I visited a catalogue supplier to secondary schools. They want a bench kit that teaches how a drone's payload release works. It doesn't fly: it holds a small load above the table and lets it go on command. Pupils build it, program it and take it apart again. They expect to sell 200 a year.

**The load.** Up to 50 g and 40 mm across, a ball included. Pupils will drop it in from above, so allow an 11 N knock. It must be let go within half a second of the command, and then fall at least 100 mm before it touches anything. If the supply is pulled, the load must stay up. Expect 100 releases a day.

**Size.** Everything, moving parts and internal leads included, stays within 200 x 200 mm of bench and 220 mm of height. Ten kits go in one carrying tray, so each must weigh under 200 g.

**What schools already own.**
- The BBC micro:bit, a 51.6 x 42 x 1.6 mm card with 40 edge contacts at 1.27 mm.
- Grove sensor leads, four contacts at 2.0 mm; three must plug in at once.
- 4 mm banana leads, and a nine-way accessory lead at 1.25 mm.
- 5 V, 1 A USB adapters with micro-B plugs. The kit may draw 4 W before sensors are added.

Controller and sensors run at 3.3 V, and a lead in the wrong socket must not put 5 V on them.

**Handling.** Someone will lean a hand on the load holder: 30 N straight down, with no lasting damage. Allow 35 N on the supply plug going in, 15 N on a lead pulled out and 20 N on the controller pulled out. Pupils use ordinary hand tools, with no glue or soldering. The teacher wants the load holder off the stand by hand, without tools. Use is indoors, 10 to 35 °C.

The maker is a small teaching-equipment firm with printers, a laser cutter, a router and a mill. It buys in mouldings, sheet metal, turned parts, assembled circuit boards and catalogue hardware.

The designer's answer:

**Holding a load that nobody is powering**

The load weighs 0.5 N, which is nothing. The 11 N knock and the pulled supply plug decide the mechanism. My first thought is a trapdoor on a small servo. With the hinge at the edge of a 45 mm opening, 11 N at the middle makes 11 x 22.5 = 248 N mm. A 9 g servo stalls at 150 N mm, so the knock forces the door open, and unpowered only gear friction holds it. An electromagnet drops its load when the supply goes, and can't hold a plain ball.

So the floor swings sideways about a vertical shaft. Weight then makes no torque about the shaft, powered or not. Friction is all the servo must beat: 0.5 N x 0.3 x 32.4 mm = 5 N mm, against 50 N mm steady. That margin lets me take a plastic-geared SG90 type.

The cup has a 45 mm bore for the 40 mm ball and is 43 mm high, so the ball sits below the rim. The disc under it is 50 mm across and 3 mm thick, with 0.7 mm of air between. The bore is clear once the disc has turned 94 degrees, 0.19 s at the servo's unloaded 500 degrees a second. I command 120.

The knock now bends the shaft: 11 x 32.4 = 356 N mm on a plastic output with no outside bearing. I put a ledge on the cup's rear, 0.3 mm below the shut disc, so that the disc sags onto it. I estimate that it takes over half the knock and leaves about 200 N mm on the shaft. That needs a test.

**A stand that lets the load through**

Three feet can't rock, so there are two front legs at 45 degrees and one rear leg. The front screws are at 70.7 mm forward and 70.7 mm to each side of my datum; the rear one is 48 mm behind it. The cup's centre is 37 mm forward, well inside that triangle, so a hand pressing down can't tip the stand.

Two uprights carry the cup. Tabbed into a single 3 mm plate with 0.3 mm of slot play, they could lean 0.3/3 = 0.1 rad, or 18 mm at the top. I use two identical plates 17 mm apart and trap the uprights' feet between them. The slots then guide over 22.8 mm, and the lean falls to 0.3/22.8, about 2.4 mm at the top. The plates' M4 screws run into brass standoffs, and the lower screw heads serve as feet.

The sheet is plywood, 3 mm for the base plates and 4 mm for the uprights. Acrylic would cut as cleanly, but these parts hold about 90 cm³, and at some 0.7 g/cm³ more than poplar plywood it would add about 60 g and break the mass limit. At 200 kits a year, laser cutting needs no tooling and gives hooks, slots and notches in one pass. The slots have to follow each batch's measured thickness. The top plate is 3 mm aluminium, bought in laser-cut and deburred, so the uprights' sheet is measured before the plates are ordered, and before the circuit boards, whose notches fit the same sheet.

Each upright bows backwards. Its top has to be near the cup, while its waist comes back to meet the circuit board, so the board's seat is only 2.5 mm behind the band. Under a 30 N lean, each upright sees 15 N about 51 mm from its narrow section below the board, 18 mm wide: 15 x 51 / (4 x 18²/6) = 3.5 MPa. That is light for plywood with its face grain upright.

**Taking the cup off by hand**

Screwing the cup to the stand would be stiffer, but the teacher wants it off without tools. The top plate drops over a hooked tab on each upright and slides 8 mm back under the hooks. The cup slides into a fork in that plate, flange above and two small ridges below. Two latches reach back from the cup and click behind the uprights. They hold the cup and, through it, keep the plate in its hooks. A pinch frees both.

The latches are 1.8 mm thick and about 23 mm long. Drawing a barb in by 1.3 mm strains them 1.5 x 1.8 x 1.3 / 23² = 0.7%. A tongue between them stops an over-hard pinch at 1.8 mm, or 0.9%, and PLA yields near 2%.

The cup, the disc and a small key for the board are printed in PLA; moulds make no sense at this volume, and 35 °C is well below its softening point. The cup prints on its flange, so the latches bend along the layers. Supports are needed under the servo's blocks, the latches and the ledge. The disc and the key print flat and solid.

**Plugs, volts and the board**

The board is FR4, 82 x 79 x 1.6 mm, with its sockets on the rear, bought assembled so that pupils solder nothing. The controller stands in an edge socket behind it, with buttons and display facing backwards.

USB 5 V goes through a resettable fuse and leaves the board only at the servo's port. That port has contacts at 2.5 mm, which isn't enough to keep out a 2.0 mm sensor lead. A regulator makes 3.3 V for everything else.

The board hangs on lugs cut into the uprights. It goes in low, lifts, and slides sideways in front of their lips. The supply plug pushes it back the way it came, so the key's tenon passes through the board at the plug's height, and the key's flat side bears on the near upright: 35 N over the 9 x 1.6 mm where board and tenon meet is 2.4 MPa, against some 50 MPa for PLA. The key also stops the board lifting when the controller is pulled, and is itself trapped by the standoff between the uprights.

The servo's lead leaves at the top, drops behind the cup and runs back between the uprights to an adapter cable. No wire crosses the moving joint. The cable hangs in a loose, unclipped loop.

**Building it**

Standoffs go on the lower plate, then the uprights. The upper plate threads down over them, which is why its slots are 33 mm long. Then come the board, key, cross standoff and top plate. The servo is set to its shut angle, on a brief hook-up to board and controller, before horn and disc go on, then screwed to the cup, and the cup clicks in. The controller and the leads are plugged in last. A 2.5 mm hex key and a small cross-head driver do all of it. To reach the servo later, unplug its lead, pinch the latches and slide the cup out.

**Where it stands against the brief**

- Volume, 200 a year: met, with no tooling.
- Load of 50 g and 40 mm: met. The 11 N knock: to be tested on the servo's shaft and centre screw.
- Release in 0.5 s: met on the unloaded speed, 0.19 s; to be tested loaded.
- Fall of 100 mm: met for a centred ball, 122 mm to the upper base plate. Missed for a 40 mm ball lying against the bore on the servo lead's side, unless the lead is pushed back: the ball reaches 22.5 mm from the cup's axis, and the unclipped lead's nearest wire hangs about 22 mm away. A reusable tie to the cross standoff must hold the lead back, and is undone by hand before the cup comes off. Where along the lead it goes has to be worked out with the lead's new plug. Only loads up to about 19 mm across pass between the legs to the table. Clearing a 40 mm ball would put the cup 10 mm further out, with more leverage on the hooks, so I accept the touch on the legs.
- Load stays up without power: met.
- 100 releases a day: servo life to be tested.
- Bench space: met, about 174 x 170 mm with the disc swinging and the leads on. Height: met, 193 mm.
- Mass: met at an estimated 180 g.
- Controller, three sensor leads, banana leads and accessory lead: met, with a 40-way slot at 1.27 mm for the 51.6 x 1.6 mm card edge, three four-way ports at 2.0 mm, eight 4 mm holes and a nine-way socket at 1.25 mm.
- USB adapter: missed until its fuse and regulator are laid out on the bought board. Its micro-B socket stands on the board's far edge, level with the key.
- 4 W: not shown. The servo's 0.7 A at stall is for 4.8 V; at 5 V it comes to 0.73 A, and (0.73 + 0.03) A x 5 V = 3.8 W, a margin that the spread between servos could use up. The stall current has to be measured at 5 V, and limited on the board if the sum passes 4 W.
- No 5 V on 3.3 V parts: missed. A sensor lead's plug is small enough to enter the servo's port, where only the contact spacing stands in its way, and the plug's 0.4 mm of side play each way can make up the 5 V contact's 0.25 mm offset. When the port is empty, a 4 mm banana plug also fits its 4.1 mm mouth and can touch that contact. With the servo's unkeyed plug reversed, only the 1 kilohm resistor in its signal line protects the controller. The servo's own lead must end in a keyed three-way plug with pins, and the port's contacts must lie in separate holes, too narrow for a banana plug and with no pins for a sensor lead to meet.
- 30 N lean: to be tested on the hooks and shoulders. A plywood top plate would dent at 3 MPa, so two 4 mm edges would carry 24 N per millimetre of contact, and by about 30 N the contacts under the hooks and on the shoulders would have nearly run together. The plate is therefore 3 mm aluminium. With 2 mm of contact at each, the shoulders take 30 x (19.7 + 9.3)/9.3 = 94 N, or 94/(2 x 4 x 2) = 5.9 MPa on the uprights' edges, which I expect to stand about 15 MPa. The fork's arms, 3.8 mm at their narrowest, bend at 15 x 14/(3.8 x 3²/6) = 37 MPa, and aluminium alloy sheet stands 80 MPa or more.
- 35 N on the supply plug: met at the key; to be tested at the uprights and at the socket's solder. With only the base held, 3 mm uprights would bend sideways at up to 35 x 88/2/(22 x 3²/6) = 47 MPa, close to what thin plywood stands, so they are 4 mm thick: 35 x 88/2/(22 x 4²/6) = 26 MPa. 15 N and 20 N pulls: to be tested on the lips and solder joints.
- Hand tools, no glue or soldering: met. Building it again and again: the 2 mm screws cut their own threads in the cup and the servo's output, and how many builds those last has to be tested. Cup off by hand: met. Off the stand, the latches can snap if bent outward, at an estimated 4 N. That stays open: the cup needs a stop against outward bending, or latches thicker at the root.
- 10 to 35 °C: met, as PLA softens only at about 55 °C.

The hooks' 0.15 mm of play also lets the plate tip by about 0.8 degrees. There is no load sensor, limit switch or stop button; pulling the supply stops the servo.

To do next. The model that follows has neither of the first two, and all three hold up its release:

1. Redraw the servo's lead and port, check the lead's length and tie it, then drop a ball past it.
2. Lay out the supply's fuse and regulator on the circuit board.
3. Load the top plate and uprights at 30 N and 35 N.

design.py (build123d, millimetres) builds the pieces and their assembly, and ends with product, the parts list, where each made piece names the folder of its shop programs. Its other words: bodies: what moves as one, the first standing still; joins: how the copies of a body hold; joints: a tree, each at 0 in the pose drawn; cables: drawn only; order: each copy with the way it comes from, and how far; show: about six seconds of the product at work; carries: the load of its use; yearly: how many are made in a year; spec: the ratings, loads, sizes and flows of such a product; drives: what moves each axis; tools: tool points with their payload. Part 1 of 2:

FILE: design.py
"""Bench model of a drone payload release: a plywood stand, a cup, and a shutter that a micro servo swings aside."""
import math

from build123d import *


PLY, UPRIGHT_T = 3, 4  # plywood of the base plates and of the uprights; set to each batch of sheet as measured
TOP_T = 3  # the top plate's aluminium
SLOT_PLAY = 0.3  # across a slot that takes a plywood tab
UP = (Align.CENTER, Align.CENTER, Align.MIN)
DOWN = (Align.CENTER, Align.CENTER, Align.MAX)

# Frame screws: ISO 7380 M4 x 10, in brass standoffs
SCREW_D, SCREW_PITCH, SCREW_LENGTH = 4, 0.7, 10
HEAD_D, HEAD_HEIGHT, HEX_KEY = 7.6, 2.2, 2.5
SCREW_HOLE = 4.3
STANDOFF_FLATS, STANDOFF_THREAD = 6, 8  # the slim series of M4 standoffs
BASE_GAP = 17
UPRIGHT_GAP = 35

# Base plates
LOWER_Z = HEAD_HEIGHT  # the lower screws' heads are the feet
FOOT_Z = LOWER_Z + PLY
UPPER_Z = FOOT_Z + BASE_GAP
LEG_REACH, LEG_ANGLE, LEG_TIP_R = 100, 45, 13.5
FLANK_X = -15  # where a front leg's outer edge meets the rear leg
TAIL_R, TAIL_END, TAIL_SCREW = 23, -60, -48
BLEND_R = 20
SLOT_REAR, SLOT_FRONT = -13, 20  # long enough for the lugs to pass
UPRIGHT_Y = (UPRIGHT_GAP + UPRIGHT_T) / 2
LEG_X, LEG_Y = LEG_REACH * math.cos(math.radians(LEG_ANGLE)), LEG_REACH * math.sin(math.radians(LEG_ANGLE))
POSTS = [(LEG_X, -LEG_Y), (LEG_X, LEG_Y), (TAIL_SCREW, 0)]

# Uprights; heights are above the table
WAIST_Z, WAIST_FRONT, WAIST_BACK = 102, -9, -26.5
FRONT_R, BACK_R = 140, 170
FOOT_REAR, FOOT_FRONT = -17.5, 27.5
TENON_DEPTH = 2.8  # in the lower plate
CROSS_X, CROSS_Z = -17.5, 103
SHOULDER_Z = 185
TAB_REAR, TAB_FRONT, TAB_PROUD = -4.5, 15, 5
HOOK_NOSE = 8
HOOK_PLAY = 0.15  # between the nose and the top plate
CATCH_DEPTH = 3.5  # the tab's rear edge runs on below the shoulder, a square catch for the cup's latch
LEAD_IN = 0.6  # on tenons, under the nose and at the mouths of forks
SEAT_X = -29  # the edge that the board lies against
LUG_LOW, LUG_HIGH, LUG_R, LUG_BLEND = 70, 144, 1.5, 3
LUG_SLOT = 2
LIP = 2  # thickness of the lips behind the board
LIFT_ROOM = 1.6  # above the board
LIP_TOP_GRIP, LIP_LOW_GRIP = 1.5, 2  # how far the lips reach over the board

# Top plate
TOP_REAR, TOP_HALF, TOP_CORNER_R = -15, 29, 6
FORK_PAST = 14  # the arms' length beyond the cup's centre
FORK_PLAY = 0.2
FORK_TIP_R = 3

# Cup and shutter
CUP_X = 37
CUP_D, CUP_BORE, CUP_HEIGHT = 50, 45, 43
FLANGE_D, FLANGE_T = 54, 3
EDGE_BREAK = 0.4
KEEPER_OUT, KEEPER_ARC, KEEPER_ANGLES = 1.4, 14, (100, 260)  # a ridge under each arm of the fork keeps the cup down
# Two latches reach back from the cup under the top plate and click behind the uprights.
# They clock the cup and keep the plate in its hooks
LATCH_T, LATCH_HEIGHT = 1.8, 5
LATCH_GAP, LATCH_PLAY = 0.4, 0.3  # under the top plate, and behind the upright
LATCH_TRAVEL = 1.8  # a tongue between the latches guards their tips, and stops them here before a pinch breaks them
LATCH_TIP, LATCH_TIP_IN = 8, 5  # the tips' length; they turn in, and square the cup as they enter between the uprights
TONGUE_RELIEF = 2.2  # the tongue's end narrows this much more than the tips, which swing further than the barbs
BARB, BARB_HEIGHT, BARB_LAND = 1.3, 2.4, 1  # the barb's reach over the upright's edge, its height and its flat
CUP_Z = SHOULDER_Z + TOP_T + FLANGE_T - CUP_HEIGHT
SERVO_TURN = 17  # the servo's seat is turned this far from +y toward the rear
SERVO_OUT = 32  # from the cup's centre to the servo's middle plane
SEAT_LENGTH, SEAT_T, SEAT_PLAY = 34, 6, 0.25
SHUTTER_T, SHUTTER_GAP = 3, 0.7
ARM_WIDTH, ARM_BLEND = 13, 6  # a driver passes the arm to reach the ear screws
POCKET_PLAY, POCKET_LEAD = 0.2, 0.3  # round the horn
SHUTTER_Z = CUP_Z - SHUTTER_GAP - SHUTTER_T
# The shut disc lies over a rest behind the cup, which takes over half of a dropped load off the servo's shaft
REST_LENGTH, REST_T, REST_LEAD = 12, 2.2, 0.6
REST_GAP, REST_PLAY = 0.3, 0.4  # under the disc, and beside it

# Servo, 9 g class
SERVO_LENGTH, SERVO_WIDTH = 22.8, 12.2
SERVO_UP, SERVO_DOWN = 6.8, 15.9
SERVO_END = 6.1  # from the output's axis to the nearer end
SERVO_MID = SERVO_END - SERVO_LENGTH / 2
SERVO_CAP = 4.5  # the bottom cap's depth; the lead leaves at its seam
EAR_SPAN, EAR_T, EAR_PITCH, EAR_HOLE, EAR_SLIT = 32.3, 2.5, 27.8, 2, 1.1
COLLAR_D, COLLAR_HEIGHT, GEAR_COVER_D = 11.6, 4, 5.6
SPLINE_D, SPLINE_TEETH, SPLINE_HEIGHT = 4.8, 21, 3
COLLAR_TOP = SERVO_UP + COLLAR_HEIGHT
SPLINE_TOP = COLLAR_TOP + SPLINE_HEIGHT
HORN_FACE = SPLINE_TOP + 1.2
HORN_HUB_R, HORN_ROOT_R, HORN_TIP_R, HORN_REACH, HORN_T = 3.6, 2.65, 1.6, 18, 1.5
HORN_HOLES, HORN_HOLE = (6, 8, 10, 12, 14, 16), 1
SERVO_SCREW = (2, 8, 3.8, 1.65)  # tapping screws for the ears and the horn: thread, length, head diameter, head height
SERVO_PILOT, CENTRE_DEPTH = 1.6, 6  # their plain holes in the cup and in the servo's plastic output
CENTRE_HOLE = 2.4
WASHER_BORE, WASHER_D, WASHER_T = 2.2, 5, 0.3  # spreads the centre screw's load
SEAT_Z = HORN_FACE - HORN_T - SHUTTER_GAP  # above the cup's lower edge
SWING_R = math.hypot(SERVO_MID, SERVO_OUT)
SWING, DROP_ANGLE = 180, 120  # the servo's travel; the bore is clear from 95

# Expansion board. Its x runs toward the near side, y up from its lower edge, and its parts face the rear.
BOARD_Z = 73
BOARD_WIDTH, BOARD_HEIGHT, BOARD_T = 82, 79, 1.6
BAY_WIDTH, BAY_Y = 58, 66  # between the two ears
BOARD_CORNER_R, BOARD_INSIDE_R = 2, 0.6
RING_HOLE, RING_X, RING_YS = 4, 37.4, (4.5, 15.5, 63.5, 74.5)  # for 4 mm banana plugs
SIDE_Y, SIDE_LENGTH, SIDE_SLIT, SIDE_DEPTH = 40.5, 27, 2.5, 6.5  # the tab of the nine-way side connector
SIDE_HOLE, SIDE_HOLE_PITCH = 3, 21.5
SHIELD_AT, SHIELD_SLOT = (30, 38), (1, 3.5)  # a plated slot beside it
NOTCH_DEPTH = 3  # notches that sit on the lugs; their ends stop the board toward the far side
PASS_WIDTH, PASS_SHIFT = 5.6, 6.5  # deeper notches beside them let the lower lips through
BOARD_DROP = LIP_TOP_GRIP + 0.25  # the board comes in this much low, under the upper lips
PASS_DEPTH = NOTCH_DEPTH + LIP_LOW_GRIP + BOARD_DROP + 0.25
LEDGE_Z = BOARD_Z + NOTCH_DEPTH

# The board's key lies against the near upright, forked on the cross standoff. Its tenon keeps the board from lifting and from sliding back
KEY_T, KEY_PLAY = 3, 0.15
KEY_BACK, KEY_PRONG, KEY_HEEL = 4, 3.5, 12  # the width of its back and of its prongs, and its length below the standoff
KEY_TENON, KEY_REACH = 9, 3  # the tenon's width and length; it stands level with the supply and side plugs
KEY_Y = (KEY_T - UPRIGHT_GAP) / 2 + KEY_PLAY

# Sockets on the board's rear
PORT_XS, PORT_Y, PORT_FLOOR = (24, 8, -8, -24), 11.5, 1.5
SERVO_PORT_X, *GROVE_XS = PORT_XS
CONTACT_GRIP = 0.04
GROVE_PITCH, GROVE_BODY, GROVE_PLUG = 2, (12, 5, 7), (9.8, 3.6, 7.5)  # Grove ports, 4 contacts at 2.0 mm, all at 3.3 V
XH_PITCH, XH_BODY, XH_PLUG = 2.5, (14, 5.8, 7), (10.7, 4.1, 7.5)
EDGE_Y, EDGE_BODY = 16.5, (57, 11, 12.5)  # micro:bit edge socket, 40 contacts at 1.27 mm
EDGE_WAYS, EDGE_PITCH, EDGE_TAIL = 40, 1.27, 2.5
EDGE_SLOT_DEPTH, EDGE_SLOT_Z = 7.5, 8.5  # a high socket: the controller's battery socket passes over the upper lips
EDGE_ANCHOR_Y = 3.5  # its two hold-down tabs and two pegs, from its closed side
EDGE_TAB, EDGE_TAB_T = (2.5, 6, 6), 0.3  # a tab's foot, length and height
PEG_X, PEG_HOLE, PEG_PLAY, PEG_LENGTH = 19, 1.6, 0.1, 1.3
SIDE_SOCKET_X, SIDE_BODY = 36.5, (4, 14.5, 4.2)
SIDE_WAYS, SIDE_PITCH = 9, 1.25
USB_BODY, USB_PROUD = (5.6, 7.6, 2.6), 0.6  # the supply's micro-B socket, and how far it passes the board's far edge

# Controller: BBC micro:bit
CARD = (51.6, 42, 1.6)
CARD_RINGS, CARD_RING_Y = (-17, -9, 0, 9, 17), 7  # in contact pitches from the middle
CARD_MIDDLE, BUTTON_X, LED_PITCH = 22, 20, 4
# x, y, size and height of its processor, USB chip, compass, accelerometer and reset button
CARD_CHIPS = [(15, 30.5, 6, 0.9), (-14.5, 28, 5, 0.9), (21.5, 18, 2, 0.9), (20.5, 13, 2, 0.9), (-10, 38, 6, 3.2)]
CARD_SOCKETS = [(0, 7.5, 5.5, 2.6), (-19.5, 8, 6, 5.4)]  # x, width, depth and height of its USB micro-B and battery sockets

# Leads
LEAD_D, WIRE_D = 1.1, 1.3
PLUG_T, PLUG_LENGTH, CRIMP_DEPTH = 2.6, 13, 2
PIN_PITCH, PIN, PIN_LENGTH = 2.54, 0.64, 5.5  # the standard three-way servo plug
SLEEVE_D, SLEEVE_LENGTH = 3.2, 17


def make_base_plate():
    tip, flank = Vector(LEG_X, LEG_Y), Vector(FLANK_X, TAIL_R)
    along = Vector(1, 0).rotate(Axis.Z, LEG_ANGLE)
    outer_turn = 90 + math.degrees(math.asin(LEG_TIP_R / (tip - flank).length))
    outer = tip + (tip - flank).normalized().rotate(Axis.Z, outer_turn) * LEG_TIP_R
    inner = tip + along.rotate(Axis.Z, -90) * LEG_TIP_R
    crotch = Vector(LEG_TIP_R / math.sin(math.radians(LEG_ANGLE)), 0)
    with BuildPart() as plate:
        with BuildSketch() as outline:
            with BuildLine():
                Line(crotch, inner)
                ThreePointArc(inner, tip + along * LEG_TIP_R, outer)
                Polyline(outer, flank, (TAIL_END + TAIL_R, TAIL_R))
                RadiusArc((TAIL_END + TAIL_R, TAIL_R), (TAIL_END, 0), -TAIL_R)
                mirror(about=Plane.XZ)
            make_face()
            fillet([v for v in outline.vertices() if min(abs(v.X - FLANK_X), abs(v.X - crotch.X)) < 0.01], BLEND_R)
            with Locations(*[((SLOT_REAR + SLOT_FRONT) / 2, side * UPRIGHT_Y) for side in (-1, 1)]):
                Rectangle(SLOT_FRONT - SLOT_REAR, UPRIGHT_T + SLOT_PLAY, mode=Mode.SUBTRACT)
            with Locations(*POSTS):
                Circle(SCREW_HOLE / 2, mode=Mode.SUBTRACT)
        extrude(amount=PLY)
    return plate.part


def span(x0, x1, y0, y1):
    """The corners of a rectangle between two x and two y."""
    return [(x0, y0), (x1, y0), (x1, y1), (x0, y1)]


def make_upright():
    lug_rear = SEAT_X - LUG_SLOT - LIP
    board_top = BOARD_Z + BAY_Y
    neck, nose_z, top = TAB_FRONT - HOOK_NOSE, SHOULDER_Z + TOP_T + HOOK_PLAY, SHOULDER_Z + TOP_T + TAB_PROUD
    with BuildPart() as upright:
        with BuildSketch() as outline:
            # the bowed band
            with Locations((WAIST_BACK + BACK_R, WAIST_Z)):
                Circle(BACK_R)
            with Locations((WAIST_FRONT + FRONT_R, WAIST_Z)):
                Circle(FRONT_R, mode=Mode.SUBTRACT)
            Polygon(span(lug_rear, FOOT_FRONT, UPPER_Z, SHOULDER_Z), align=None, mode=Mode.INTERSECT)
            # the foot, trapped between the base plates, and its tenon
            Polygon(span(FOOT_REAR, FOOT_FRONT, FOOT_Z, UPPER_Z), align=None)
            Polygon(span(SLOT_REAR + SLOT_PLAY / 2, SLOT_FRONT - SLOT_PLAY / 2, FOOT_Z - TENON_DEPTH, FOOT_Z), align=None)
            chamfer(outline.vertices().group_by(Axis.Y)[0], LEAD_IN)
            # the hook for the top plate
            Polygon((TAB_REAR, SHOULDER_Z), (neck, SHOULDER_Z), (neck, nose_z), (TAB_FRONT - LEAD_IN, nose_z),
                    (TAB_FRONT, nose_z + LEAD_IN), (TAB_FRONT, top), (TAB_REAR, top), align=None)
            Polygon(span(lug_rear, TAB_REAR, SHOULDER_Z - CATCH_DEPTH, SHOULDER_Z), align=None, mode=Mode.SUBTRACT)
            # the lugs for the board
            Polygon(span(lug_rear, CROSS_X, LUG_LOW, LUG_HIGH), align=None)
            fillet([v for v in outline.vertices() if abs(v.X - lug_rear) < 0.01], LUG_R)
            fillet(outline.vertices().filter_by(lambda v: abs(v.Y - LUG_LOW) < 0.01).sort_by(Axis.X)[-1], LUG_BLEND)
            Polygon(span(SEAT_X - LUG_SLOT, SEAT_X, LEDGE_Z, board_top + LIFT_ROOM), align=None, mode=Mode.SUBTRACT)
            Polygon(span(lug_rear, SEAT_X, LEDGE_Z + LIP_LOW_GRIP, board_top - LIP_TOP_GRIP), align=None, mode=Mode.SUBTRACT)
            with Locations((CROSS_X, CROSS_Z)):
                Circle(SCREW_HOLE / 2, mode=Mode.SUBTRACT)
        extrude(amount=UPRIGHT_T)
    return upright.part


def make_top_plate():
    seat_r, tip_x = CUP_D / 2 + FORK_PLAY, CUP_X + FORK_PAST
    neck, slot = TAB_FRONT - HOOK_NOSE, TAB_FRONT - TAB_REAR + SLOT_PLAY
    with BuildPart() as plate:
        with BuildSketch() as outline:
            Polygon(span(TOP_REAR, tip_x, -TOP_HALF, TOP_HALF), align=None)
            fillet(outline.vertices().group_by(Axis.X)[0], TOP_CORNER_R)
            fillet(outline.vertices().group_by(Axis.X)[-1], FORK_TIP_R)
            # the fork
            with Locations((CUP_X, 0)):
                Circle(seat_r, mode=Mode.SUBTRACT)
            Polygon(span(CUP_X, tip_x, -seat_r, seat_r), align=None, mode=Mode.SUBTRACT)
            chamfer([v for v in outline.vertices().group_by(Axis.X)[-1] if abs(v.Y) < seat_r + 0.01], LEAD_IN)
            # the slots, which drop over the hooks
            with Locations(*[(neck - slot / 2, side * UPRIGHT_Y) for side in (-1, 1)]):
                Rectangle(slot, UPRIGHT_T + SLOT_PLAY, mode=Mode.SUBTRACT)
        extrude(amount=TOP_T)
    return plate.part


def make_cup():
    """Origin at the centre of the lower edge; the servo's seat lies toward +y."""
    under = CUP_HEIGHT - FLANGE_T
    latch_plane = Plane.XY.offset(under - TOP_T - LATCH_GAP).rotated((0, 0, -SERVO_TURN))
    catch, face, crest = TAB_REAR - LATCH_PLAY - CUP_X, (UPRIGHT_GAP - SLOT_PLAY) / 2, UPRIGHT_GAP / 2 + BARB
    knee, stop = catch - BARB_LAND, face - LATCH_T - LATCH_TRAVEL
    tip = Vector(knee - LATCH_TIP, face - LATCH_TIP_IN)
    inward = Vector(LATCH_TIP_IN, -LATCH_TIP).normalized() * LATCH_T
    rest_top, rest_side = -SHUTTER_GAP - SHUTTER_T - REST_GAP, -CUP_D / 2 - REST_PLAY
    with BuildPart() as cup:
        with BuildSketch(Plane.XZ) as wall:
            Polygon((0, 0), (CUP_D / 2, 0), (CUP_D / 2, under), (FLANGE_D / 2, under), (FLANGE_D / 2, CUP_HEIGHT), (0, CUP_HEIGHT), align=None)
            chamfer([v for v in wall.vertices() if v.X > 1 and abs(v.Y - under) > 1], EDGE_BREAK)
        revolve(axis=Axis.Z)
        # the seat: a block above each of the servo's ears
        with BuildSketch(Plane.XY.offset(SEAT_Z)) as seat:
            Polygon(span(-SEAT_LENGTH / 2, SEAT_LENGTH / 2, 0, SERVO_OUT + SERVO_WIDTH / 2), align=None)
            with Locations((0, SERVO_OUT)):
                Rectangle(SERVO_LENGTH + 2 * SEAT_PLAY, SERVO_WIDTH + 2 * SEAT_PLAY, mode=Mode.SUBTRACT)
            chamfer(seat.vertices().group_by(Axis.Y)[-1], EDGE_BREAK)
        extrude(amount=SEAT_T)
        with Locations(*[Location((side * EAR_PITCH / 2, SERVO_OUT, SEAT_Z), (180, 0, 0)) for side in (-1, 1)]):
            CounterSinkHole(SERVO_PILOT / 2, SERVO_PILOT / 2 + POCKET_LEAD, SEAT_T, 90)
        # the latches, the tongue between them, and their barbs
        with BuildSketch(latch_plane):
            latch = Polygon((0, face), (knee, face), tip, tip + inward, (knee + LATCH_T / 3, face - LATCH_T), (0, face - LATCH_T), align=None)
            mirror(latch, about=Plane.XZ)
            tongue = [(0, stop), (knee, stop), (tip.X, stop - LATCH_TIP_IN - TONGUE_RELIEF)]
            Polygon(tongue + [(x, -y) for x, y in tongue[::-1]], align=None)
        extrude(amount=-LATCH_HEIGHT)
        with BuildSketch(latch_plane):
            barb = Polygon((catch, face - LATCH_T / 2), (catch, crest), (knee, crest), tip, align=None)
            mirror(barb, about=Plane.XZ)
        extrude(amount=-BARB_HEIGHT)
        # the keepers, with flanks of 45 degrees that print without support
        for angle in KEEPER_ANGLES:
            with BuildSketch(Plane.XZ.rotated((0, 0, angle - KEEPER_ARC / 2 - SERVO_TURN))):
                with Locations((CUP_D / 2, under - TOP_T - KEEPER_OUT)):
                    RegularPolygon(KEEPER_OUT, 4)
            revolve(axis=Axis.Z, revolution_arc=KEEPER_ARC)
        # the rest: a channel that the disc closes into, on a web of 45 degrees
        with BuildSketch(Plane.XZ):
            outside, inside = rest_side - REST_T, -math.sqrt((CUP_BORE / 2 - REST_LEAD) ** 2 - REST_LENGTH ** 2)
            Polygon((inside, 0), (inside, REST_T + inside - outside), (outside, REST_T), (outside, rest_top - REST_T),
                    (inside, rest_top - REST_T), (inside, rest_top), (rest_side, rest_top), (rest_side, 0), align=None)
        extrude(amount=-REST_LENGTH)
        # the bore, through all of these, with a lead-in on the rest
        with BuildSketch(Plane.XZ):
            bore = CUP_BORE / 2
            Polygon((0, rest_top - REST_T), (bore, rest_top - REST_T), (bore, rest_top - REST_LEAD), (bore + REST_LEAD, rest_top),
                    (bore + EDGE_BREAK, 0), (bore, EDGE_BREAK), (bore, CUP_HEIGHT - EDGE_BREAK), (bore + EDGE_BREAK, CUP_HEIGHT), (0, CUP_HEIGHT), align=None)
        revolve(axis=Axis.Z, mode=Mode.SUBTRACT)
    return cup.part


def horn_outline(play=0.0):
    """The horn seen along its axis, its arm along +x."""
    reach = HORN_REACH - HORN_TIP_R
    with BuildSketch() as outline:
        Circle(HORN_HUB_R + play)
        Polygon((0, -HORN_ROOT_R - play), (reach, -HORN_TIP_R - play), (reach, HORN_TIP_R + play), (0, HORN_ROOT_R + play), align=None)
        with Locations((reach, 0)):
            Circle(HORN_TIP_R + play)
    return outline.sketch


def make_shutter():
    """Origin on the servo's axis, at the underside; the disc lies toward +x."""
    pocket = horn_outline(POCKET_PLAY)
    with BuildPart() as shutter:
        with BuildSketch() as outline:
            with Locations((SWING_R, 0)):
                Circle(CUP_D / 2)
            with Locations((SWING_R / 2, 0)):
                SlotCenterToCenter(SWING_R, ARM_WIDTH)
            fillet([v for v in outline.vertices() if 1 < v.X < SWING_R], ARM_BLEND)
        extrude(amount=SHUTTER_T)
        chamfer(shutter.edges().group_by(Axis.Z)[0] + shutter.edges().group_by(Axis.Z)[-1], EDGE_BREAK)
        # the horn lies flush in a pocket that takes its torque
        with BuildSketch(Plane.XY.offset(SHUTTER_T)):
            add(pocket)
        extrude(amount=-HORN_T, mode=Mode.SUBTRACT)
        chamfer(shutter.faces().sort_by(Axis.Z)[-1].inner_wires()[0].edges(), POCKET_LEAD)
        with Locations((0, 0, SHUTTER_T)):
            Hole(CENTRE_HOLE / 2)
    return shutter.part


def board_outline():
    """The expansion board as it is routed, without its drilled holes."""
    half = BOARD_WIDTH / 2
    with BuildSketch() as outline:
        Polygon(span(-half, half, 0, BOARD_HEIGHT), align=None)
        Polygon(span(-BAY_WIDTH / 2, BAY_WIDTH / 2, BAY_Y, BOARD_HEIGHT), align=None, mode=Mode.SUBTRACT)
        with Locations(*[(half, SIDE_Y + side * (SIDE_LENGTH + SIDE_SLIT) / 2) for side in (-1, 1)]):
            Rectangle(2 * SIDE_DEPTH, SIDE_SLIT, mode=Mode.SUBTRACT)
        outside = [v for v in outline.vertices() if abs(v.X) > half - 0.01 or v.Y > BOARD_HEIGHT - 0.01]
        fillet(outside, BOARD_CORNER_R)
        for x in (-UPRIGHT_Y, UPRIGHT_Y):
            Polygon(span(x - PASS_SHIFT, x + (UPRIGHT_T + SLOT_PLAY) / 2, 0, NOTCH_DEPTH), align=None, mode=Mode.SUBTRACT)
            with Locations((x - PASS_SHIFT, 0)):
                Rectangle(PASS_WIDTH, 2 * PASS_DEPTH, mode=Mode.SUBTRACT)
        inside = [v for v in outline.vertices() if abs(v.X - half + SIDE_DEPTH) < 0.01 or min(abs(v.Y - y) for y in (PASS_DEPTH, BAY_Y)) < 0.01]
        fillet(inside, BOARD_INSIDE_R)
        with Locations(*[(x + (UPRIGHT_T + SLOT_PLAY) / 2 - BOARD_INSIDE_R, NOTCH_DEPTH) for x in (-UPRIGHT_Y, UPRIGHT_Y)]):
            Circle(BOARD_INSIDE_R, mode=Mode.SUBTRACT)  # reliefs for the lugs' corners
        with Locations((-KEY_Y, SIDE_Y)):
            RectangleRounded(KEY_T + 2 * KEY_PLAY, KEY_TENON + 2 * KEY_PLAY, BOARD_INSIDE_R, mode=Mode.SUBTRACT)
    return outline.sketch


RINGS = [(side * RING_X, y) for side in (1, -1) for y in RING_YS]
SIDE_HOLES = [(RING_X, SIDE_Y + side * SIDE_HOLE_PITCH / 2) for side in (-1, 1)]
PEGS = [(side * PEG_X, EDGE_Y + EDGE_ANCHOR_Y) for side in (-1, 1)]


def make_expansion_board():
    outline = board_outline()
    with BuildPart() as board:
        extrude(outline, amount=BOARD_T)
        with Locations(*RINGS):
            Hole(RING_HOLE / 2)
        with Locations(*SIDE_HOLES):
            Hole(SIDE_HOLE / 2)
        with Locations(*PEGS):
            Hole(PEG_HOLE / 2)
        with BuildSketch():
            with Locations(SHIELD_AT):
                SlotOverall(SHIELD_SLOT[1], SHIELD_SLOT[0], rotation=90)
        extrude(amount=BOARD_T, mode=Mode.SUBTRACT)
    return board.part


def make_board_key():
    """Origin on the cross standoff's axis; x runs toward the cup and y up."""
    back, tenon = SEAT_X - CROSS_X, BOARD_Z + SIDE_Y - CROSS_Z
    mouth = STANDOFF_FLATS / 2 + KEY_PLAY
    prong, top = mouth + KEY_PRONG, tenon + KEY_TENON / 2 + KEY_T
    with BuildPart() as key:
        with BuildSketch() as outline:
            Polygon((back, -KEY_HEEL), (back + KEY_BACK, -KEY_HEEL), (mouth, -prong), (mouth, prong), (back + KEY_BACK, top), (back, top), align=None)
            Polygon(span(back - KEY_REACH, back, tenon - KEY_TENON / 2, tenon + KEY_TENON / 2), align=None)
            RegularPolygon(mouth, 6, major_radius=False, mode=Mode.SUBTRACT)
            Polygon(span(0, mouth, -mouth, mouth), align=None, mode=Mode.SUBTRACT)
            ends = outline.vertices().group_by(Axis.X)
            chamfer(ends[0] + ends[-1], LEAD_IN)
        extrude(amount=KEY_T)
        chamfer(key.edges().group_by(Axis.Z)[0] + key.edges().group_by(Axis.Z)[-1], EDGE_BREAK)
    return key.part


def make_button_screw():
    with BuildPart() as screw:
        with BuildSketch(Plane.XZ):
            with BuildLine():
                Polyline((HEAD_D / 2, 0.3), (HEAD_D / 2, 0), (SCREW_D / 2, 0), (SCREW_D / 2, 0.5 - SCREW_LENGTH),
                         (SCREW_D / 2 - 0.5, -SCREW_LENGTH), (0, -SCREW_LENGTH), (0, HEAD_HEIGHT), (0.65 * HEX_KEY, HEAD_HEIGHT))
                RadiusArc((0.65 * HEX_KEY, HEAD_HEIGHT), (HEAD_D / 2, 0.3), 0.55 * HEAD_D)
            make_face()
        revolve(axis=Axis.Z)
        with BuildSketch(Plane.XY.offset(HEAD_HEIGHT)):
            RegularPolygon(HEX_KEY / 2, 6, major_radius=False)
        extrude(amount=-0.7 * HEAD_HEIGHT, mode=Mode.SUBTRACT)
    return screw.part


def pan_screw(d, length, head_d, head_height, point):
    with BuildPart() as screw:
        Cylinder(head_d / 2, head_height, align=UP)
        fillet(screw.edges().sort_by(Axis.Z)[-1], head_height / 2)
        with Locations((0, 0, head_height)):  # cross recess
            for turn in (0, 90):
                Box(head_d / 2, head_d / 8, 0.6 * head_height, rotation=(0, 0, turn), align=DOWN, mode=Mode.SUBTRACT)
        Cylinder(d / 2, length, align=DOWN)
        chamfer(screw.edges().sort_by(Axis.Z)[0], point)
    return screw.part


def make_ear_screw():
    return pan_screw(*SERVO_SCREW, 0.7)


def make_centre_screw():
    return pan_screw(*SERVO_SCREW, 0.7)


def make_plain_washer():
    with BuildPart() as ring:
        Cylinder(WASHER_D / 2, WASHER_T, align=UP)
        Hole(WASHER_BORE / 2)
    return ring.part


def standoff(length):
    with BuildPart() as post:
        Cylinder(0.59 * STANDOFF_FLATS, length, align=UP)
        chamfer(post.edges().filter_by(GeomType.CIRCLE), 0.5)
        with BuildSketch():
            RegularPolygon(STANDOFF_FLATS / 2, 6, major_radius=False)
        extrude(amount=length, mode=Mode.INTERSECT)
        with Locations((0, 0, 0), (0, 0, length - STANDOFF_THREAD)):
            Cylinder(SCREW_D / 2, STANDOFF_THREAD, align=UP, mode=Mode.SUBTRACT)
    return post.part


def make_base_standoff():
    return standoff(BASE_GAP)


def make_cross_standoff():
    return standoff(UPRIGHT_GAP)


def make_servo_case():
    with BuildPart() as case:
        with Locations((SERVO_MID, 0, -SERVO_DOWN)):
            Box(SERVO_LENGTH, SERVO_WIDTH, SERVO_DOWN + SERVO_UP, align=UP)
        fillet(case.edges().filter_by(Axis.Z), 0.6)
        for z in (-1, SERVO_CAP - SERVO_DOWN):  # seams of gear cover, body and bottom cap
            with BuildSketch(Plane.XY.offset(z)):
                with Locations((SERVO_MID, 0)):
                    Rectangle(SERVO_LENGTH + 1, SERVO_WIDTH + 1)
                    RectangleRounded(SERVO_LENGTH - 0.5, SERVO_WIDTH - 0.5, 0.4, mode=Mode.SUBTRACT)
            extrude(amount=0.25, mode=Mode.SUBTRACT)
        with BuildSketch():  # slotted ears
            with Locations((SERVO_MID, 0)):
                RectangleRounded(EAR_SPAN, SERVO_WIDTH, 1)
                with GridLocations(EAR_PITCH, 1, 2, 1):
                    Circle(EAR_HOLE / 2, mode=Mode.SUBTRACT)
                with GridLocations(EAR_SPAN, 1, 2, 1):
                    Rectangle(EAR_SPAN - EAR_PITCH, EAR_SLIT, mode=Mode.SUBTRACT)
        extrude(amount=EAR_T)
        with BuildSketch(Plane.XY.offset(SERVO_UP)):  # covers of the output gear and the gear pin
            Circle(COLLAR_D / 2)
            with Locations((-COLLAR_D / 2, 0)):
                Circle(GEAR_COVER_D / 2)
        extrude(amount=COLLAR_HEIGHT)
        with Locations((0, 0, COLLAR_TOP)):
            Hole(SPLINE_D / 2 + 0.05, COLLAR_HEIGHT)
        with BuildSketch(Plane.XY.offset(-SERVO_DOWN)):  # sunk heads of the four case screws
            with Locations((SERVO_MID, 0)):
                with GridLocations(SERVO_LENGTH - 3.2, SERVO_WIDTH - 3.2, 2, 2):
                    Circle(1.15)
                    Circle(0.95, mode=Mode.SUBTRACT)
                    Rectangle(1.2, 0.3)
                    Rectangle(0.3, 1.2)
        extrude(amount=0.6, mode=Mode.SUBTRACT)
        with Locations((SERVO_END, 0, SERVO_CAP - SERVO_DOWN)):  # the lead's way out
            Box(3, 3 * LEAD_D + 0.6, LEAD_D + 0.6, mode=Mode.SUBTRACT)
    return case.part


def spline_outline():
    with BuildSketch() as outline:
        Circle(SPLINE_D / 2)
        with PolarLocations(SPLINE_D / 2, SPLINE_TEETH):
            Rectangle(0.5, 0.3, mode=Mode.SUBTRACT)
    return outline.sketch


def make_servo_output():
    spline = spline_outline()
    with BuildPart() as output:
        with Locations((0, 0, SERVO_UP)):
            Cylinder(SPLINE_D / 2, COLLAR_HEIGHT + 0.4, align=UP)
        with BuildSketch(Plane.XY.offset(COLLAR_TOP)):
            add(spline)
        extrude(amount=SPLINE_HEIGHT)
        with Locations((0, 0, SPLINE_TOP)):
            Hole(SERVO_PILOT / 2, CENTRE_DEPTH)
    return output.part


def make_servo_horn():
    outline, spline = horn_outline(), spline_outline()
    with BuildPart() as horn:
        with Locations((0, 0, HORN_FACE)):
            Cylinder(HORN_HUB_R, HORN_FACE - COLLAR_TOP - 0.5, align=DOWN)
        with BuildSketch(Plane.XY.offset(HORN_FACE)):
            add(outline)
            with Locations(*[(x, 0) for x in HORN_HOLES]):
                Circle(HORN_HOLE / 2, mode=Mode.SUBTRACT)
        extrude(amount=-HORN_T)
        with BuildSketch(Plane.XY.offset(COLLAR_TOP)):
            add(spline)
        extrude(amount=SPLINE_HEIGHT, mode=Mode.SUBTRACT)
        with Locations((0, 0, HORN_FACE)):
            Hole(SERVO_SCREW[0] / 2 + 0.1)
    return horn.part


def port_socket(body, plug, pitch):
    wide, deep, high = body
    with BuildPart() as socket:
        Box(wide, deep, high, align=UP)
        with Locations((0, 0, PORT_FLOOR)):
            Box(plug[0] - CONTACT_GRIP, plug[1], high, align=UP, mode=Mode.SUBTRACT)
        chamfer(socket.faces().sort_by(Axis.Z)[-1].inner_wires()[0].edges(), 0.3)
        with Locations((0, -deep / 2, PORT_FLOOR)):  # keyway
            Box(2 * pitch + 0.4, deep / 2, high, align=UP, mode=Mode.SUBTRACT)
    return socket.part


def make_grove_socket():
    return port_socket(GROVE_BODY, GROVE_PLUG, GROVE_PITCH)


def make_servo_port():
    return port_socket(XH_BODY, XH_PLUG, XH_PITCH)


def make_port_plug():
    wide, deep, high = XH_PLUG
    with BuildPart() as plug:
        Box(wide, deep, high, align=UP)
        chamfer(plug.edges().group_by(Axis.Z)[0], 0.3)
        with Locations((0, -deep / 2, 0.5)):  # key
            Box(2 * XH_PITCH, 1.4, high - 0.5, align=UP)
        with Locations((0, 0, high)):
            Box(wide + 1.2, deep, 1, align=DOWN)  # finger ledge
            with GridLocations(XH_PITCH, 1, 4, 1):
                Hole(WIRE_D / 2 + 0.1, CRIMP_DEPTH)
    return plug.part


def make_edge_socket_tabs():
    """A solder foot beside each end of the edge socket, folded up and in to stand in its housing."""
    foot, length, high = EDGE_TAB
    end = EDGE_BODY[0] / 2
    with BuildPart() as tabs:
        with BuildSketch(Plane.XZ.offset(-EDGE_ANCHOR_Y)):
            tab = Polygon((end, 0), (end + foot, 0), (end + foot, EDGE_TAB_T), (end + EDGE_TAB_T, EDGE_TAB_T), (end + EDGE_TAB_T, high),
                          (end - foot / 2, high), (end - foot / 2, high - EDGE_TAB_T), (end, high - EDGE_TAB_T), align=None)
            mirror(tab, about=Plane.YZ)
        extrude(amount=length / 2, both=True)
    return tabs.part


def make_edge_socket():
    """Origin at the middle of its closed side, on the board; the card comes in from +y."""
    wide, deep, high = EDGE_BODY
    tabs = make_edge_socket_tabs()
    with BuildPart() as socket:
        with Locations((0, deep / 2)):
            Box(wide, deep, high, align=UP)
        chamfer(socket.edges().filter_by(Axis.Y).group_by(Axis.Z)[-1], 0.8)
        with Locations((0, deep, EDGE_SLOT_Z + CARD[2] / 2)):
            Box(CARD[0] + 0.2, 2 * EDGE_SLOT_DEPTH, CARD[2] - CONTACT_GRIP, mode=Mode.SUBTRACT)
        chamfer(socket.faces().sort_by(Axis.Y)[-1].inner_wires()[0].edges(), 0.8)
        with Locations(*[(x, EDGE_ANCHOR_Y) for x, _ in PEGS]):
            Cylinder((PEG_HOLE - PEG_PLAY) / 2, PEG_LENGTH, align=DOWN)
        chamfer(socket.edges().group_by(Axis.Z)[0], 0.3)
        add(tabs, mode=Mode.SUBTRACT)
    return socket.part


def make_edge_socket_tails():
    with BuildPart() as tails:
        with BuildSketch(Plane.YZ.offset(-0.25)) as tail:
            deep = EDGE_BODY[1]
            Polygon((deep, 0), (deep + EDGE_TAIL, 0), (deep + EDGE_TAIL, 0.25), (deep + 0.25, 0.25),
                    (deep + 0.25, EDGE_SLOT_Z - 1), (deep, EDGE_SLOT_Z - 1), align=None)
        one = extrude(tail.sketch, amount=0.5, mode=Mode.PRIVATE)
        with GridLocations(EDGE_PITCH, 1, EDGE_WAYS, 1):
            add(one)
    return tails.part


def make_side_socket():
    deep, long, high = SIDE_BODY
    with BuildPart() as socket:
        Box(deep, long, high, align=UP)
        with Locations((deep / 2, 0, 0.6)):
            Box(2 * deep - 2, long - 2, high - 1.2, align=UP, mode=Mode.SUBTRACT)
        with Locations((-0.5, 0, high / 2)):
            with GridLocations(1, SIDE_PITCH, 1, SIDE_WAYS):
                Box(deep - 1.5, 0.25, 0.6)
    return socket.part


def make_usb_socket():
    """Its mouth faces -x."""
    deep, wide, high = USB_BODY
    with BuildPart() as socket:
        Box(deep, wide, high, align=UP)
        with Locations((-deep / 2, 0, 0.3)):
            Box(2 * deep - 1.2, wide - 0.6, high - 0.6, align=UP, mode=Mode.SUBTRACT)
        with Locations((0.45, 0, high / 2)):  # tongue
            Box(deep - 1.5, 3.6, 0.7)
    return socket.part


def card_fingers():
    """The controller's five rings and twenty narrow contacts."""
    places = [k - (EDGE_WAYS - 1) / 2 for k in range(EDGE_WAYS)]
    narrow = [p for p in places if min(abs(p - ring) for ring in CARD_RINGS) > 2]
    with BuildSketch() as fingers:
        with Locations(*[(p * EDGE_PITCH, 3.5) for p in narrow]):
            Rectangle(0.9, 5)
        for ring in CARD_RINGS:
            with Locations((ring * EDGE_PITCH, 4)):
                Rectangle(4 * EDGE_PITCH - 0.4, 6)
            with Locations((ring * EDGE_PITCH, CARD_RING_Y)):
                Circle(2 * EDGE_PITCH - 0.1)
                Circle(RING_HOLE / 2, mode=Mode.SUBTRACT)
    return fingers.sketch


def make_controller_contacts():
    fingers = card_fingers()
    with BuildPart() as contacts:
        with BuildSketch(Plane.XY, Plane.XY.offset(CARD[2] - 0.1)):
            add(fingers)
        extrude(amount=0.1)
    return contacts.part


def make_controller():
    """Origin at the middle of the contact edge; the display faces +z."""
    wide, high, thick = CARD
    contacts = make_controller_contacts()
    with BuildPart() as card:
        with BuildSketch() as outline:
            Polygon(span(-wide / 2, wide / 2, 0, high), align=None)
            fillet(outline.vertices().group_by(Axis.Y)[-1], 3)
            fillet(outline.vertices().group_by(Axis.Y)[0], 1)
            with Locations(*[(ring * EDGE_PITCH, CARD_RING_Y) for ring in CARD_RINGS]):
                Circle(RING_HOLE / 2, mode=Mode.SUBTRACT)
        extrude(amount=thick)
        add(contacts, mode=Mode.SUBTRACT)
        with Locations((-BUTTON_X, CARD_MIDDLE, thick), (BUTTON_X, CARD_MIDDLE, thick)):  # buttons A and B
            Box(6.2, 6.2, 3.2, align=UP)
            Cylinder(1.75, 4.4, align=UP)
        for x, y, size, tall in CARD_CHIPS:
            with Locations((x, y)):
                Box(size, size, tall, align=DOWN)
    return card.part


def make_controller_fittings():
    _, high, thick = CARD
    with BuildPart() as fittings:
        with Locations((0, CARD_MIDDLE, thick)):  # the 25 LEDs
            with GridLocations(LED_PITCH, LED_PITCH, 5, 5):
                Box(0.9, 1.7, 0.7, align=UP)
        for x, across, deep, tall in CARD_SOCKETS:
            with Locations((x, high - deep / 2)):
                Box(across, deep, tall, align=DOWN)
            with Locations((x, high, -0.35)):
                Box(across - 0.6, 2 * deep - 2, tall - 0.7, align=DOWN, mode=Mode.SUBTRACT)
    return fittings.part


def plug_housing(ways):
    """A flat housing: its mating face on z = 0, its wires toward +z, its second way on the axis."""
    with BuildPart() as housing:
        with Locations(((ways - 3) * PIN_PITCH / 2, 0)):
            Box(ways * PIN_PITCH + 0.3, PLUG_T, PLUG_LENGTH, align=UP)
        chamfer(housing.edges().filter_by(Axis.Z).group_by(Axis.Y)[-1], 0.6)  # marks its polarity
        with Locations(*[((k - 1) * PIN_PITCH, 0, PLUG_LENGTH) for k in range(ways)]):
            Hole(0.85, CRIMP_DEPTH)
    return housing.part


def make_servo_plug():
    housing = plug_housing(3)
    with BuildPart() as plug:
        add(housing)
        with GridLocations(PIN_PITCH, 1, 3, 1):
            Box(PIN, PIN - CONTACT_GRIP, PIN_LENGTH + 1, align=UP, mode=Mode.SUBTRACT)
    return plug.part


def make_adapter_plug():
    """Three pins for the servo; the fourth way parks the spare white wire."""
    housing = plug_housing(4)
    with BuildPart() as plug:
        add(housing)
        with GridLocations(PIN_PITCH, 1, 3, 1):
            Box(PIN, PIN, PIN_LENGTH, align=DOWN)
    return plug.part


def make_sleeve():
    with BuildPart() as sleeve:
        Cylinder(SLEEVE_D / 2, SLEEVE_LENGTH)
        Hole(WIRE_D / 2 + 0.1)
    return sleeve.part


# Where the groups stand
CUP_PLACE = Location((CUP_X, 0, CUP_Z), (0, 0, SERVO_TURN))
SERVO_PLACE = CUP_PLACE * Location((-SERVO_MID, SERVO_OUT, SEAT_Z), (180, 0, 0))
AXIS_X, AXIS_Y, _ = SERVO_PLACE.position
ARM_ANGLE = math.degrees(math.atan2(-AXIS_Y, CUP_X - AXIS_X))
SHUTTER_PLACE = Location((AXIS_X, AXIS_Y, SHUTTER_Z), (0, 0, ARM_ANGLE))
HORN_PLACE = SHUTTER_PLACE * Location((0, 0, SHUTTER_T - HORN_T + HORN_FACE), (180, 0, 0))
BOARD_PLACE = Plane((SEAT_X, 0, BOARD_Z), x_dir=(0, -1, 0), z_dir=(-1, 0, 0)).location
EDGE_PLACE = BOARD_PLACE * Location((0, EDGE_Y, BOARD_T))
CARD_PLACE = EDGE_PLACE * Location((0, EDGE_BODY[1] - EDGE_SLOT_DEPTH, EDGE_SLOT_Z))
PORT_PLUG_PLACE = BOARD_PLACE * Location((SERVO_PORT_X, PORT_Y, BOARD_T + PORT_FLOOR))
SERVO_PLUG_PLACE = Location((-33.5, -1.5, 63), (-33, -18, -114))  # it meets the adapter cable behind the gap between the uprights
ADAPTER_PLACE = SERVO_PLUG_PLACE * Rot(0, 180, 0)
SLEEVE_PLACES = [Plane(at, z_dir=(0.15, 0.8, 0.55)).location for at in ((-37, -29.5, 33.5), (-34, -30, 30))]  # on the red and the black wire

# The servo's lead arches up beside the fork's far arm, drops behind the cup and runs back between the uprights
LEAD_ROUTE = [(44, 35.5, 177), (42, 35.5, 185), (33, 35, 189.5), (22, 35, 186), (11, 34, 175), (5, 31, 150), (10, 22, 124),
              (19, 16, 118.5), (18, 13, 113), (8.5, 12.5, 111.5), (-2.5, 10.5, 108.5), (-9, 8, 101), (-17, 6, 90), (-22, 5, 78),
              (-21.5, 4.5, 68.5), (-21, 8, 60), (-28, 11, 59), (-36, 11.5, 62), (-45.5, 15.5, 61), (-48.5, 16.5, 66), (-45, 15.5, 72)]
# The adapter cable hangs from the servo's port in a loose loop, wire by wire
YELLOW_ROUTE = [(-47, -30, 78), (-48, -37, 72), (-57, -43, 52), (-65, -50, 34), (-73, -56, 17), (-74.5, -61.5, 7.5), (-67, -62, 4),
                (-55, -56.5, 10), (-43.5, -48.5, 19.5), (-35, -38, 28), (-32, -27, 35), (-30, -19.5, 43)]
WHITE_ROUTE = [(-47.5, -25.5, 74.5), (-48, -28, 64), (-53, -35, 57), (-61, -40, 47), (-68, -45, 37), (-75, -52, 21), (-76, -58, 9),
               (-70.5, -60, 4), (-62.5, -56.5, 4.5), (-48.5, -48.5, 11.5), (-35.5, -42, 22), (-29.5, -29.5, 29.5), (-29.5, -19.5, 37.5)]
RED_ROUTE = [(-50, -23.5, 77), (-49.5, -27, 63), (-54, -34, 56), (-62, -39, 47), (-69, -44, 38), (-76, -51, 22), (-78, -59, 8),
             (-72, -63, 2), (-60.5, -59.5, 4.5), (-49, -50.5, 14.5), (-41.5, -42.5, 23.5), (-33.5, -15.5, 45)]
BLACK_ROUTE = [(-48.5, -23.5, 76), (-49.5, -33.5, 69.5), (-56, -42, 51), (-64, -49, 33), (-72.5, -54.5, 16.5), (-73, -59, 9),
               (-66, -60, 6), (-55.5, -54, 8), (-43.5, -46.5, 17.5), (-31, -17, 43)]


def headings(points):
    """The way that a wire runs at each of its points."""
    ahead = [(Vector(b) - Vector(a)).normalized() for a, b in zip(points, points[1:])]
    return [ahead[0], *[(a + b).normalized() for a, b in zip(ahead, ahead[1:])], ahead[-1]]


def wire(d, colour, first, route, last):
    """A wire from one contact to another. A contact is a place whose z is the way that the wire leaves it;
    the route has points, and places that the wire passes along their z."""
    stations = [first * Pos(Z=-CRIMP_DEPTH), first, *route, last * Rot(X=180), last * Pos(Z=-CRIMP_DEPTH) * Rot(X=180)]
    points = [s.position if isinstance(s, Location) else Vector(s) for s in stations]
    ways = [s.z_axis.direction if isinstance(s, Location) else way for s, way in zip(stations, headings(points))]
    return {"d": d, "finish": colour + " plastic", "through": [["frame", list(p), list(way)] for p, way in zip(points, ways)]}


def lead_wire(k, colour):
    """One of the three wires of the servo's flat lead, k widths from its middle."""
    across, route = SERVO_PLACE.y_axis.direction, []
    for point, way in zip(LEAD_ROUTE, headings(LEAD_ROUTE)):
        across = (across - way * across.dot(way)).normalized()
        route.append(Vector(point) + across * k * LEAD_D)
    first = SERVO_PLACE * Location((SERVO_END, k * LEAD_D, SERVO_CAP - SERVO_DOWN), (0, 90, 0))
    return wire(LEAD_D, colour, first, route, SERVO_PLUG_PLACE * Pos(k * PIN_PITCH, 0, PLUG_LENGTH))


def adapter_wire(contact, colour, route, pin, sleeve=None):
    """From a contact of the port's plug, 1 to 4, to a way of the adapter's plug; a sleeve lies before the route's last point."""
    through = [sleeve * Pos(Z=end * SLEEVE_LENGTH / 2) for end in (-1, 1)] if sleeve else []
    first = PORT_PLUG_PLACE * Pos((2.5 - contact) * XH_PITCH, 0, XH_PLUG[2])
    return wire(WIRE_D, colour, first, route[:-1] + through + route[-1:], ADAPTER_PLACE * Pos(pin * PIN_PITCH, 0, PLUG_LENGTH))

if __name__ == "__main__":
    base_plate, upright, screw, post = make_base_plate(), make_upright(), make_button_screw(), make_base_standoff()
    ear_screw, grove_socket, sleeve = make_ear_screw(), make_grove_socket(), make_sleeve()
    assembly = Compound(children=[
        Location((0, 0, LOWER_Z)) * base_plate,  # Base plate-1
        Location((0, 0, UPPER_Z)) * base_plate,  # Base plate-2
        *[Location((x, y, FOOT_Z)) * post for x, y in POSTS],  # Base standoff
        *[Location((x, y, LOWER_Z), (180, 0, 0)) * screw for x, y in POSTS],  # Button screw
        *[Location((x, y, UPPER_Z + PLY)) * screw for x, y in POSTS],  # Button screw
        *[Location((0, side * UPRIGHT_Y + UPRIGHT_T / 2, 0), (90, 0, 0)) * upright for side in (-1, 1)],  # Upright
        Location((CROSS_X, UPRIGHT_GAP / 2, CROSS_Z), (90, 0, 0)) * make_cross_standoff(),  # Cross standoff-1
        *[Location((CROSS_X, side * (UPRIGHT_GAP / 2 + UPRIGHT_T), CROSS_Z), (-90 * side, 0, 0)) * screw for side in (-1, 1)],  # Button screw
        Location((0, 0, SHOULDER_Z)) * make_top_plate(),  # Top plate-1
        CUP_PLACE * make_cup(),  # Cup-1
        SERVO_PLACE * make_servo_case(),  # Servo case-1
        *[SERVO_PLACE * Location((SERVO_MID + side * EAR_PITCH / 2, 0, EAR_T)) * ear_screw for side in (-1, 1)],  # Ear screw
        HORN_PLACE * make_servo_output(),  # Servo output-1
        HORN_PLACE * make_servo_horn(),  # Servo horn-1
        SHUTTER_PLACE * make_shutter(),  # Shutter-1
        SHUTTER_PLACE * Location((0, 0, -WASHER_T)) * make_plain_washer(),  # Plain washer-1
        SHUTTER_PLACE * Location((0, 0, -WASHER_T), (180, 0, 0)) * make_centre_screw(),  # Centre screw-1
        BOARD_PLACE * make_expansion_board(),  # Expansion board-1
        Location((CROSS_X, KEY_Y + KEY_T / 2, CROSS_Z), (90, 0, 0)) * make_board_key(),  # Board key-1
        *[BOARD_PLACE * Location((x, PORT_Y, BOARD_T)) * grove_socket for x in GROVE_XS],  # Grove socket
        BOARD_PLACE * Location((SERVO_PORT_X, PORT_Y, BOARD_T)) * make_servo_port(),  # Servo port-1
        BOARD_PLACE * Location((SIDE_SOCKET_X, SIDE_Y, BOARD_T)) * make_side_socket(),  # Side socket-1
        BOARD_PLACE * Location(((USB_BODY[0] - BOARD_WIDTH) / 2 - USB_PROUD, SIDE_Y, BOARD_T)) * make_usb_socket(),  # USB socket-1
        EDGE_PLACE * make_edge_socket(),  # Edge socket-1
        EDGE_PLACE * make_edge_socket_tails(),  # Edge socket tails-1
        EDGE_PLACE * make_edge_socket_tabs(),  # Edge socket tabs-1
        CARD_PLACE * make_controller(),  # Controller-1
        CARD_PLACE * make_controller_contacts(),  # Controller contacts-1
        CARD_PLACE * make_controller_fittings(),  # Controller fittings-1
        PORT_PLUG_PLACE * make_port_plug(),  # Port plug-1
        *[place * sleeve for place in SLEEVE_PLACES],  # Sleeve
        ADAPTER_PLACE * make_adapter_plug(),  # Adapter plug-1
        SERVO_PLUG_PLACE * make_servo_plug(),  # Servo plug-1
    ])

PALE_PLY = "#e8dcbc poplar plywood"
SERVO = "SG90 micro servo, 9 g, plastic gears, 4.8 V 0.7 A, 0.15 N m, 180 deg"
CONTROLLER = "BBC micro:bit controller board, 3.3 V 30 mA, with buttons and radio"
EDGE_SOCKET = "micro:bit edge socket, 40 ways at 1.27 mm, right-angle, surface mount, with two hold-down tabs and two pegs, 1 A"
OUTWARD = [-math.sin(math.radians(SERVO_TURN)), math.cos(math.radians(SERVO_TURN)), 0]
LUG_PASS = SEAT_X - LUG_SLOT - LIP - SLOT_REAR - 0.8  # how far back the upper plate goes to pass the lugs


def standoff_entry(length, grams):
    return {"bought": f"hexagon standoff M4 x {length}, female-female, {STANDOFF_FLATS} across flats, brass",
            "material": "brass", "finish": "brass", "grams": grams,
            "threads": [{"male": False, "d": SCREW_D, "pitch": SCREW_PITCH, "from": [0, 0, end], "to": [0, 0, abs(end - STANDOFF_THREAD)]}
                        for end in (0, length)]}


def copies(name, *numbers):
    return [f"{name}-{n}" for n in numbers]


PORTS = [*copies("Grove socket", 1, 2, 3), "Servo port-1", "Side socket-1", "USB socket-1"]

product = {
    "name": "Drone payload release kit",
    "yearly": 200,
    "pieces": {
        "Base plate": {"folder": "base_plate", "material": "plywood", "finish": PALE_PLY},
        "Upright": {"folder": "upright", "material": "plywood", "finish": PALE_PLY},
        "Top plate": {"folder": "top_plate", "material": "aluminium", "finish": "aluminium"},
        "Cup": {"folder": "cup", "material": "PLA", "finish": "black plastic"},
        "Shutter": {"folder": "shutter", "material": "PLA", "finish": "black plastic"},
        "Board key": {"folder": "board_key", "material": "PLA", "finish": "black plastic"},
        "Expansion board": {"folder": "expansion_board", "material": "FR4", "finish": "black plastic"},
        "Base standoff": standoff_entry(BASE_GAP, 2.8),
        "Cross standoff": standoff_entry(UPRIGHT_GAP, 7.5),
        "Button screw": {"bought": "ISO7380 M4x10", "finish": "stainless steel"},
        "Ear screw": {"bought": "TAPPING 2x8"},
        "Centre screw": {"bought": "TAPPING 2x8"},
        "Plain washer": {"bought": "ISO7089 M2"},
        "Servo case": {"bought": SERVO, "material": "PC", "finish": "#1c2f8f plastic", "grams": 8.3},
        "Servo output": {"bought": SERVO, "material": "acetal (POM)", "finish": "white plastic", "grams": 0.2},
        "Servo horn": {"bought": SERVO, "material": "acetal (POM)", "finish": "white plastic", "grams": 0.4},
        "Servo plug": {"bought": "servo plug, 3 ways at 2.54 mm, 3 A, on the servo's lead", "material": "PA6", "finish": "black plastic", "grams": 0.4},
        "Grove socket": {"bought": "Grove socket, 4 ways at 2.0 mm, keyed, upright, surface mount, 2 A", "material": "PA6", "finish": "#efe9d8 plastic", "grams": 0.4},
        "Servo port": {"bought": "XH socket, 4 ways at 2.5 mm, keyed, upright, surface mount with solder tabs, 3 A", "material": "PA6", "finish": "#efe9d8 plastic", "grams": 0.5},
        "Side socket": {"bought": "board socket, 9 ways at 1.25 mm, keyed, right-angle, surface mount, 1 A", "material": "PA6", "finish": "#9a9788 plastic", "grams": 0.3},
        "USB socket": {"bought": "USB micro-B socket, 5 ways, right-angle, surface mount with solder tabs, 1.8 A", "material": "stainless steel", "finish": "tin", "grams": 0.4},
        "Edge socket": {"bought": EDGE_SOCKET, "material": "PBT-GF30", "finish": "black plastic", "grams": 7},
        "Edge socket tails": {"bought": EDGE_SOCKET, "material": "phosphor bronze", "finish": "gold", "grams": 0.4},
        "Edge socket tabs": {"bought": EDGE_SOCKET, "material": "brass", "finish": "tin", "grams": 0.3},
        "Controller": {"bought": CONTROLLER, "material": "FR4", "finish": "black plastic", "grams": 8},
        "Controller contacts": {"bought": CONTROLLER, "material": "copper", "finish": "gold", "grams": 0.3},
        "Controller fittings": {"bought": CONTROLLER, "material": "PA6", "finish": "white plastic", "grams": 0.6},
        "Port plug": {"bought": "XH plug, 4 ways at 2.5 mm, keyed, 3 A, on the adapter cable", "material": "PA6", "finish": "#efe9d8 plastic", "grams": 0.3},
        "Sleeve": {"bought": "heat-shrink sleeve 3.2 mm", "material": "LDPE", "finish": "black rubber", "grams": 0.2},
        "Adapter plug": {"bought": "pin plug, 4 ways at 2.54 mm with 3 pins, 3 A, on the adapter cable", "material": "PA6", "finish": "black plastic", "grams": 0.5},
    },
    "bodies": {"frame": [], "shutter": ["Servo output-1", "Servo horn-1", "Shutter-1", "Plain washer-1", "Centre screw-1"]},
    "joins": [
        # the latches are pinched together to take the cup out; until then it shuts the top plate in its hooks
        *[["Cup-1", upright, "snap"] for upright in copies("Upright", 1, 2)],
        # the board sits on the lugs, behind their lips; the key shuts it in, and the cross standoff the key
        *[["Expansion board-1", upright, "rests"] for upright in copies("Upright", 1, 2)],
        ["Controller fittings-1", "Controller-1", "solder"],
        *[[socket, "Expansion board-1", "solder"] for socket in [*PORTS, "Edge socket tails-1", "Edge socket tabs-1"]],
        ["Controller-1", "Edge socket-1", "press"],
        ["Port plug-1", "Servo port-1", "press"],
        ["Adapter plug-1", "Servo plug-1", "press"],
    ],
    "joints": [{"name": "release", "type": "hinge", "on": "frame", "moves": "shutter", "at": [AXIS_X, AXIS_Y, CUP_Z], "axis": [0, 0, 1], "range": [0, SWING]}],
    "drives": [{"joint": "release", "by": ["Servo case-1", "Servo output-1"], "rated": 0.05, "peak": 0.15, "speed": 500, "brake": False}],
    "tools": [{"on": "Shutter-1", "at": [CUP_X, 0, SHUTTER_Z + SHUTTER_T], "payload_kg": 0.05}],
    "carries": [{"on": ["Shutter-1"], "newtons": 0.5}],
    # Supply: 5 V, 1 A from a USB adapter into the board's micro-B socket J1; pulling that plug stops the drive.
    # +5V rail: J1 through the 1.1 A resettable fuse F1, with 220 uF, to the servo's port J3 (0.7 A at stall); it reaches no Grove port, ring or bare pad.
    # +3V3 rail: regulator U1, 0.3 A, for the Grove ports J4 to J6, the side socket and the rings, and through diode D1 for the controller (30 mA).
    # Servo (motor, potentiometer and driver in its case): pulses from the controller's P2 through R2 (1k) and J3.1 on yellow and orange,
    # +5V from J3.3 on red, ground from J3.4 on black and brown. White is spare, and open at both ends. There is no brake, fan or outside sensor.
    "cables": [
        lead_wire(-1, "#e8861c"),
        lead_wire(0, "#c8321e"),
        lead_wire(1, "#5a3020"),
        adapter_wire(1, "#dcc23c", YELLOW_ROUTE, 1),
        adapter_wire(2, "#d8d8dc", WHITE_ROUTE, 2),
        adapter_wire(3, "#b8281e", RED_ROUTE, 0, SLEEVE_PLACES[0]),
        adapter_wire(4, "black", BLACK_ROUTE, -1, SLEEVE_PLACES[1]),
    ],
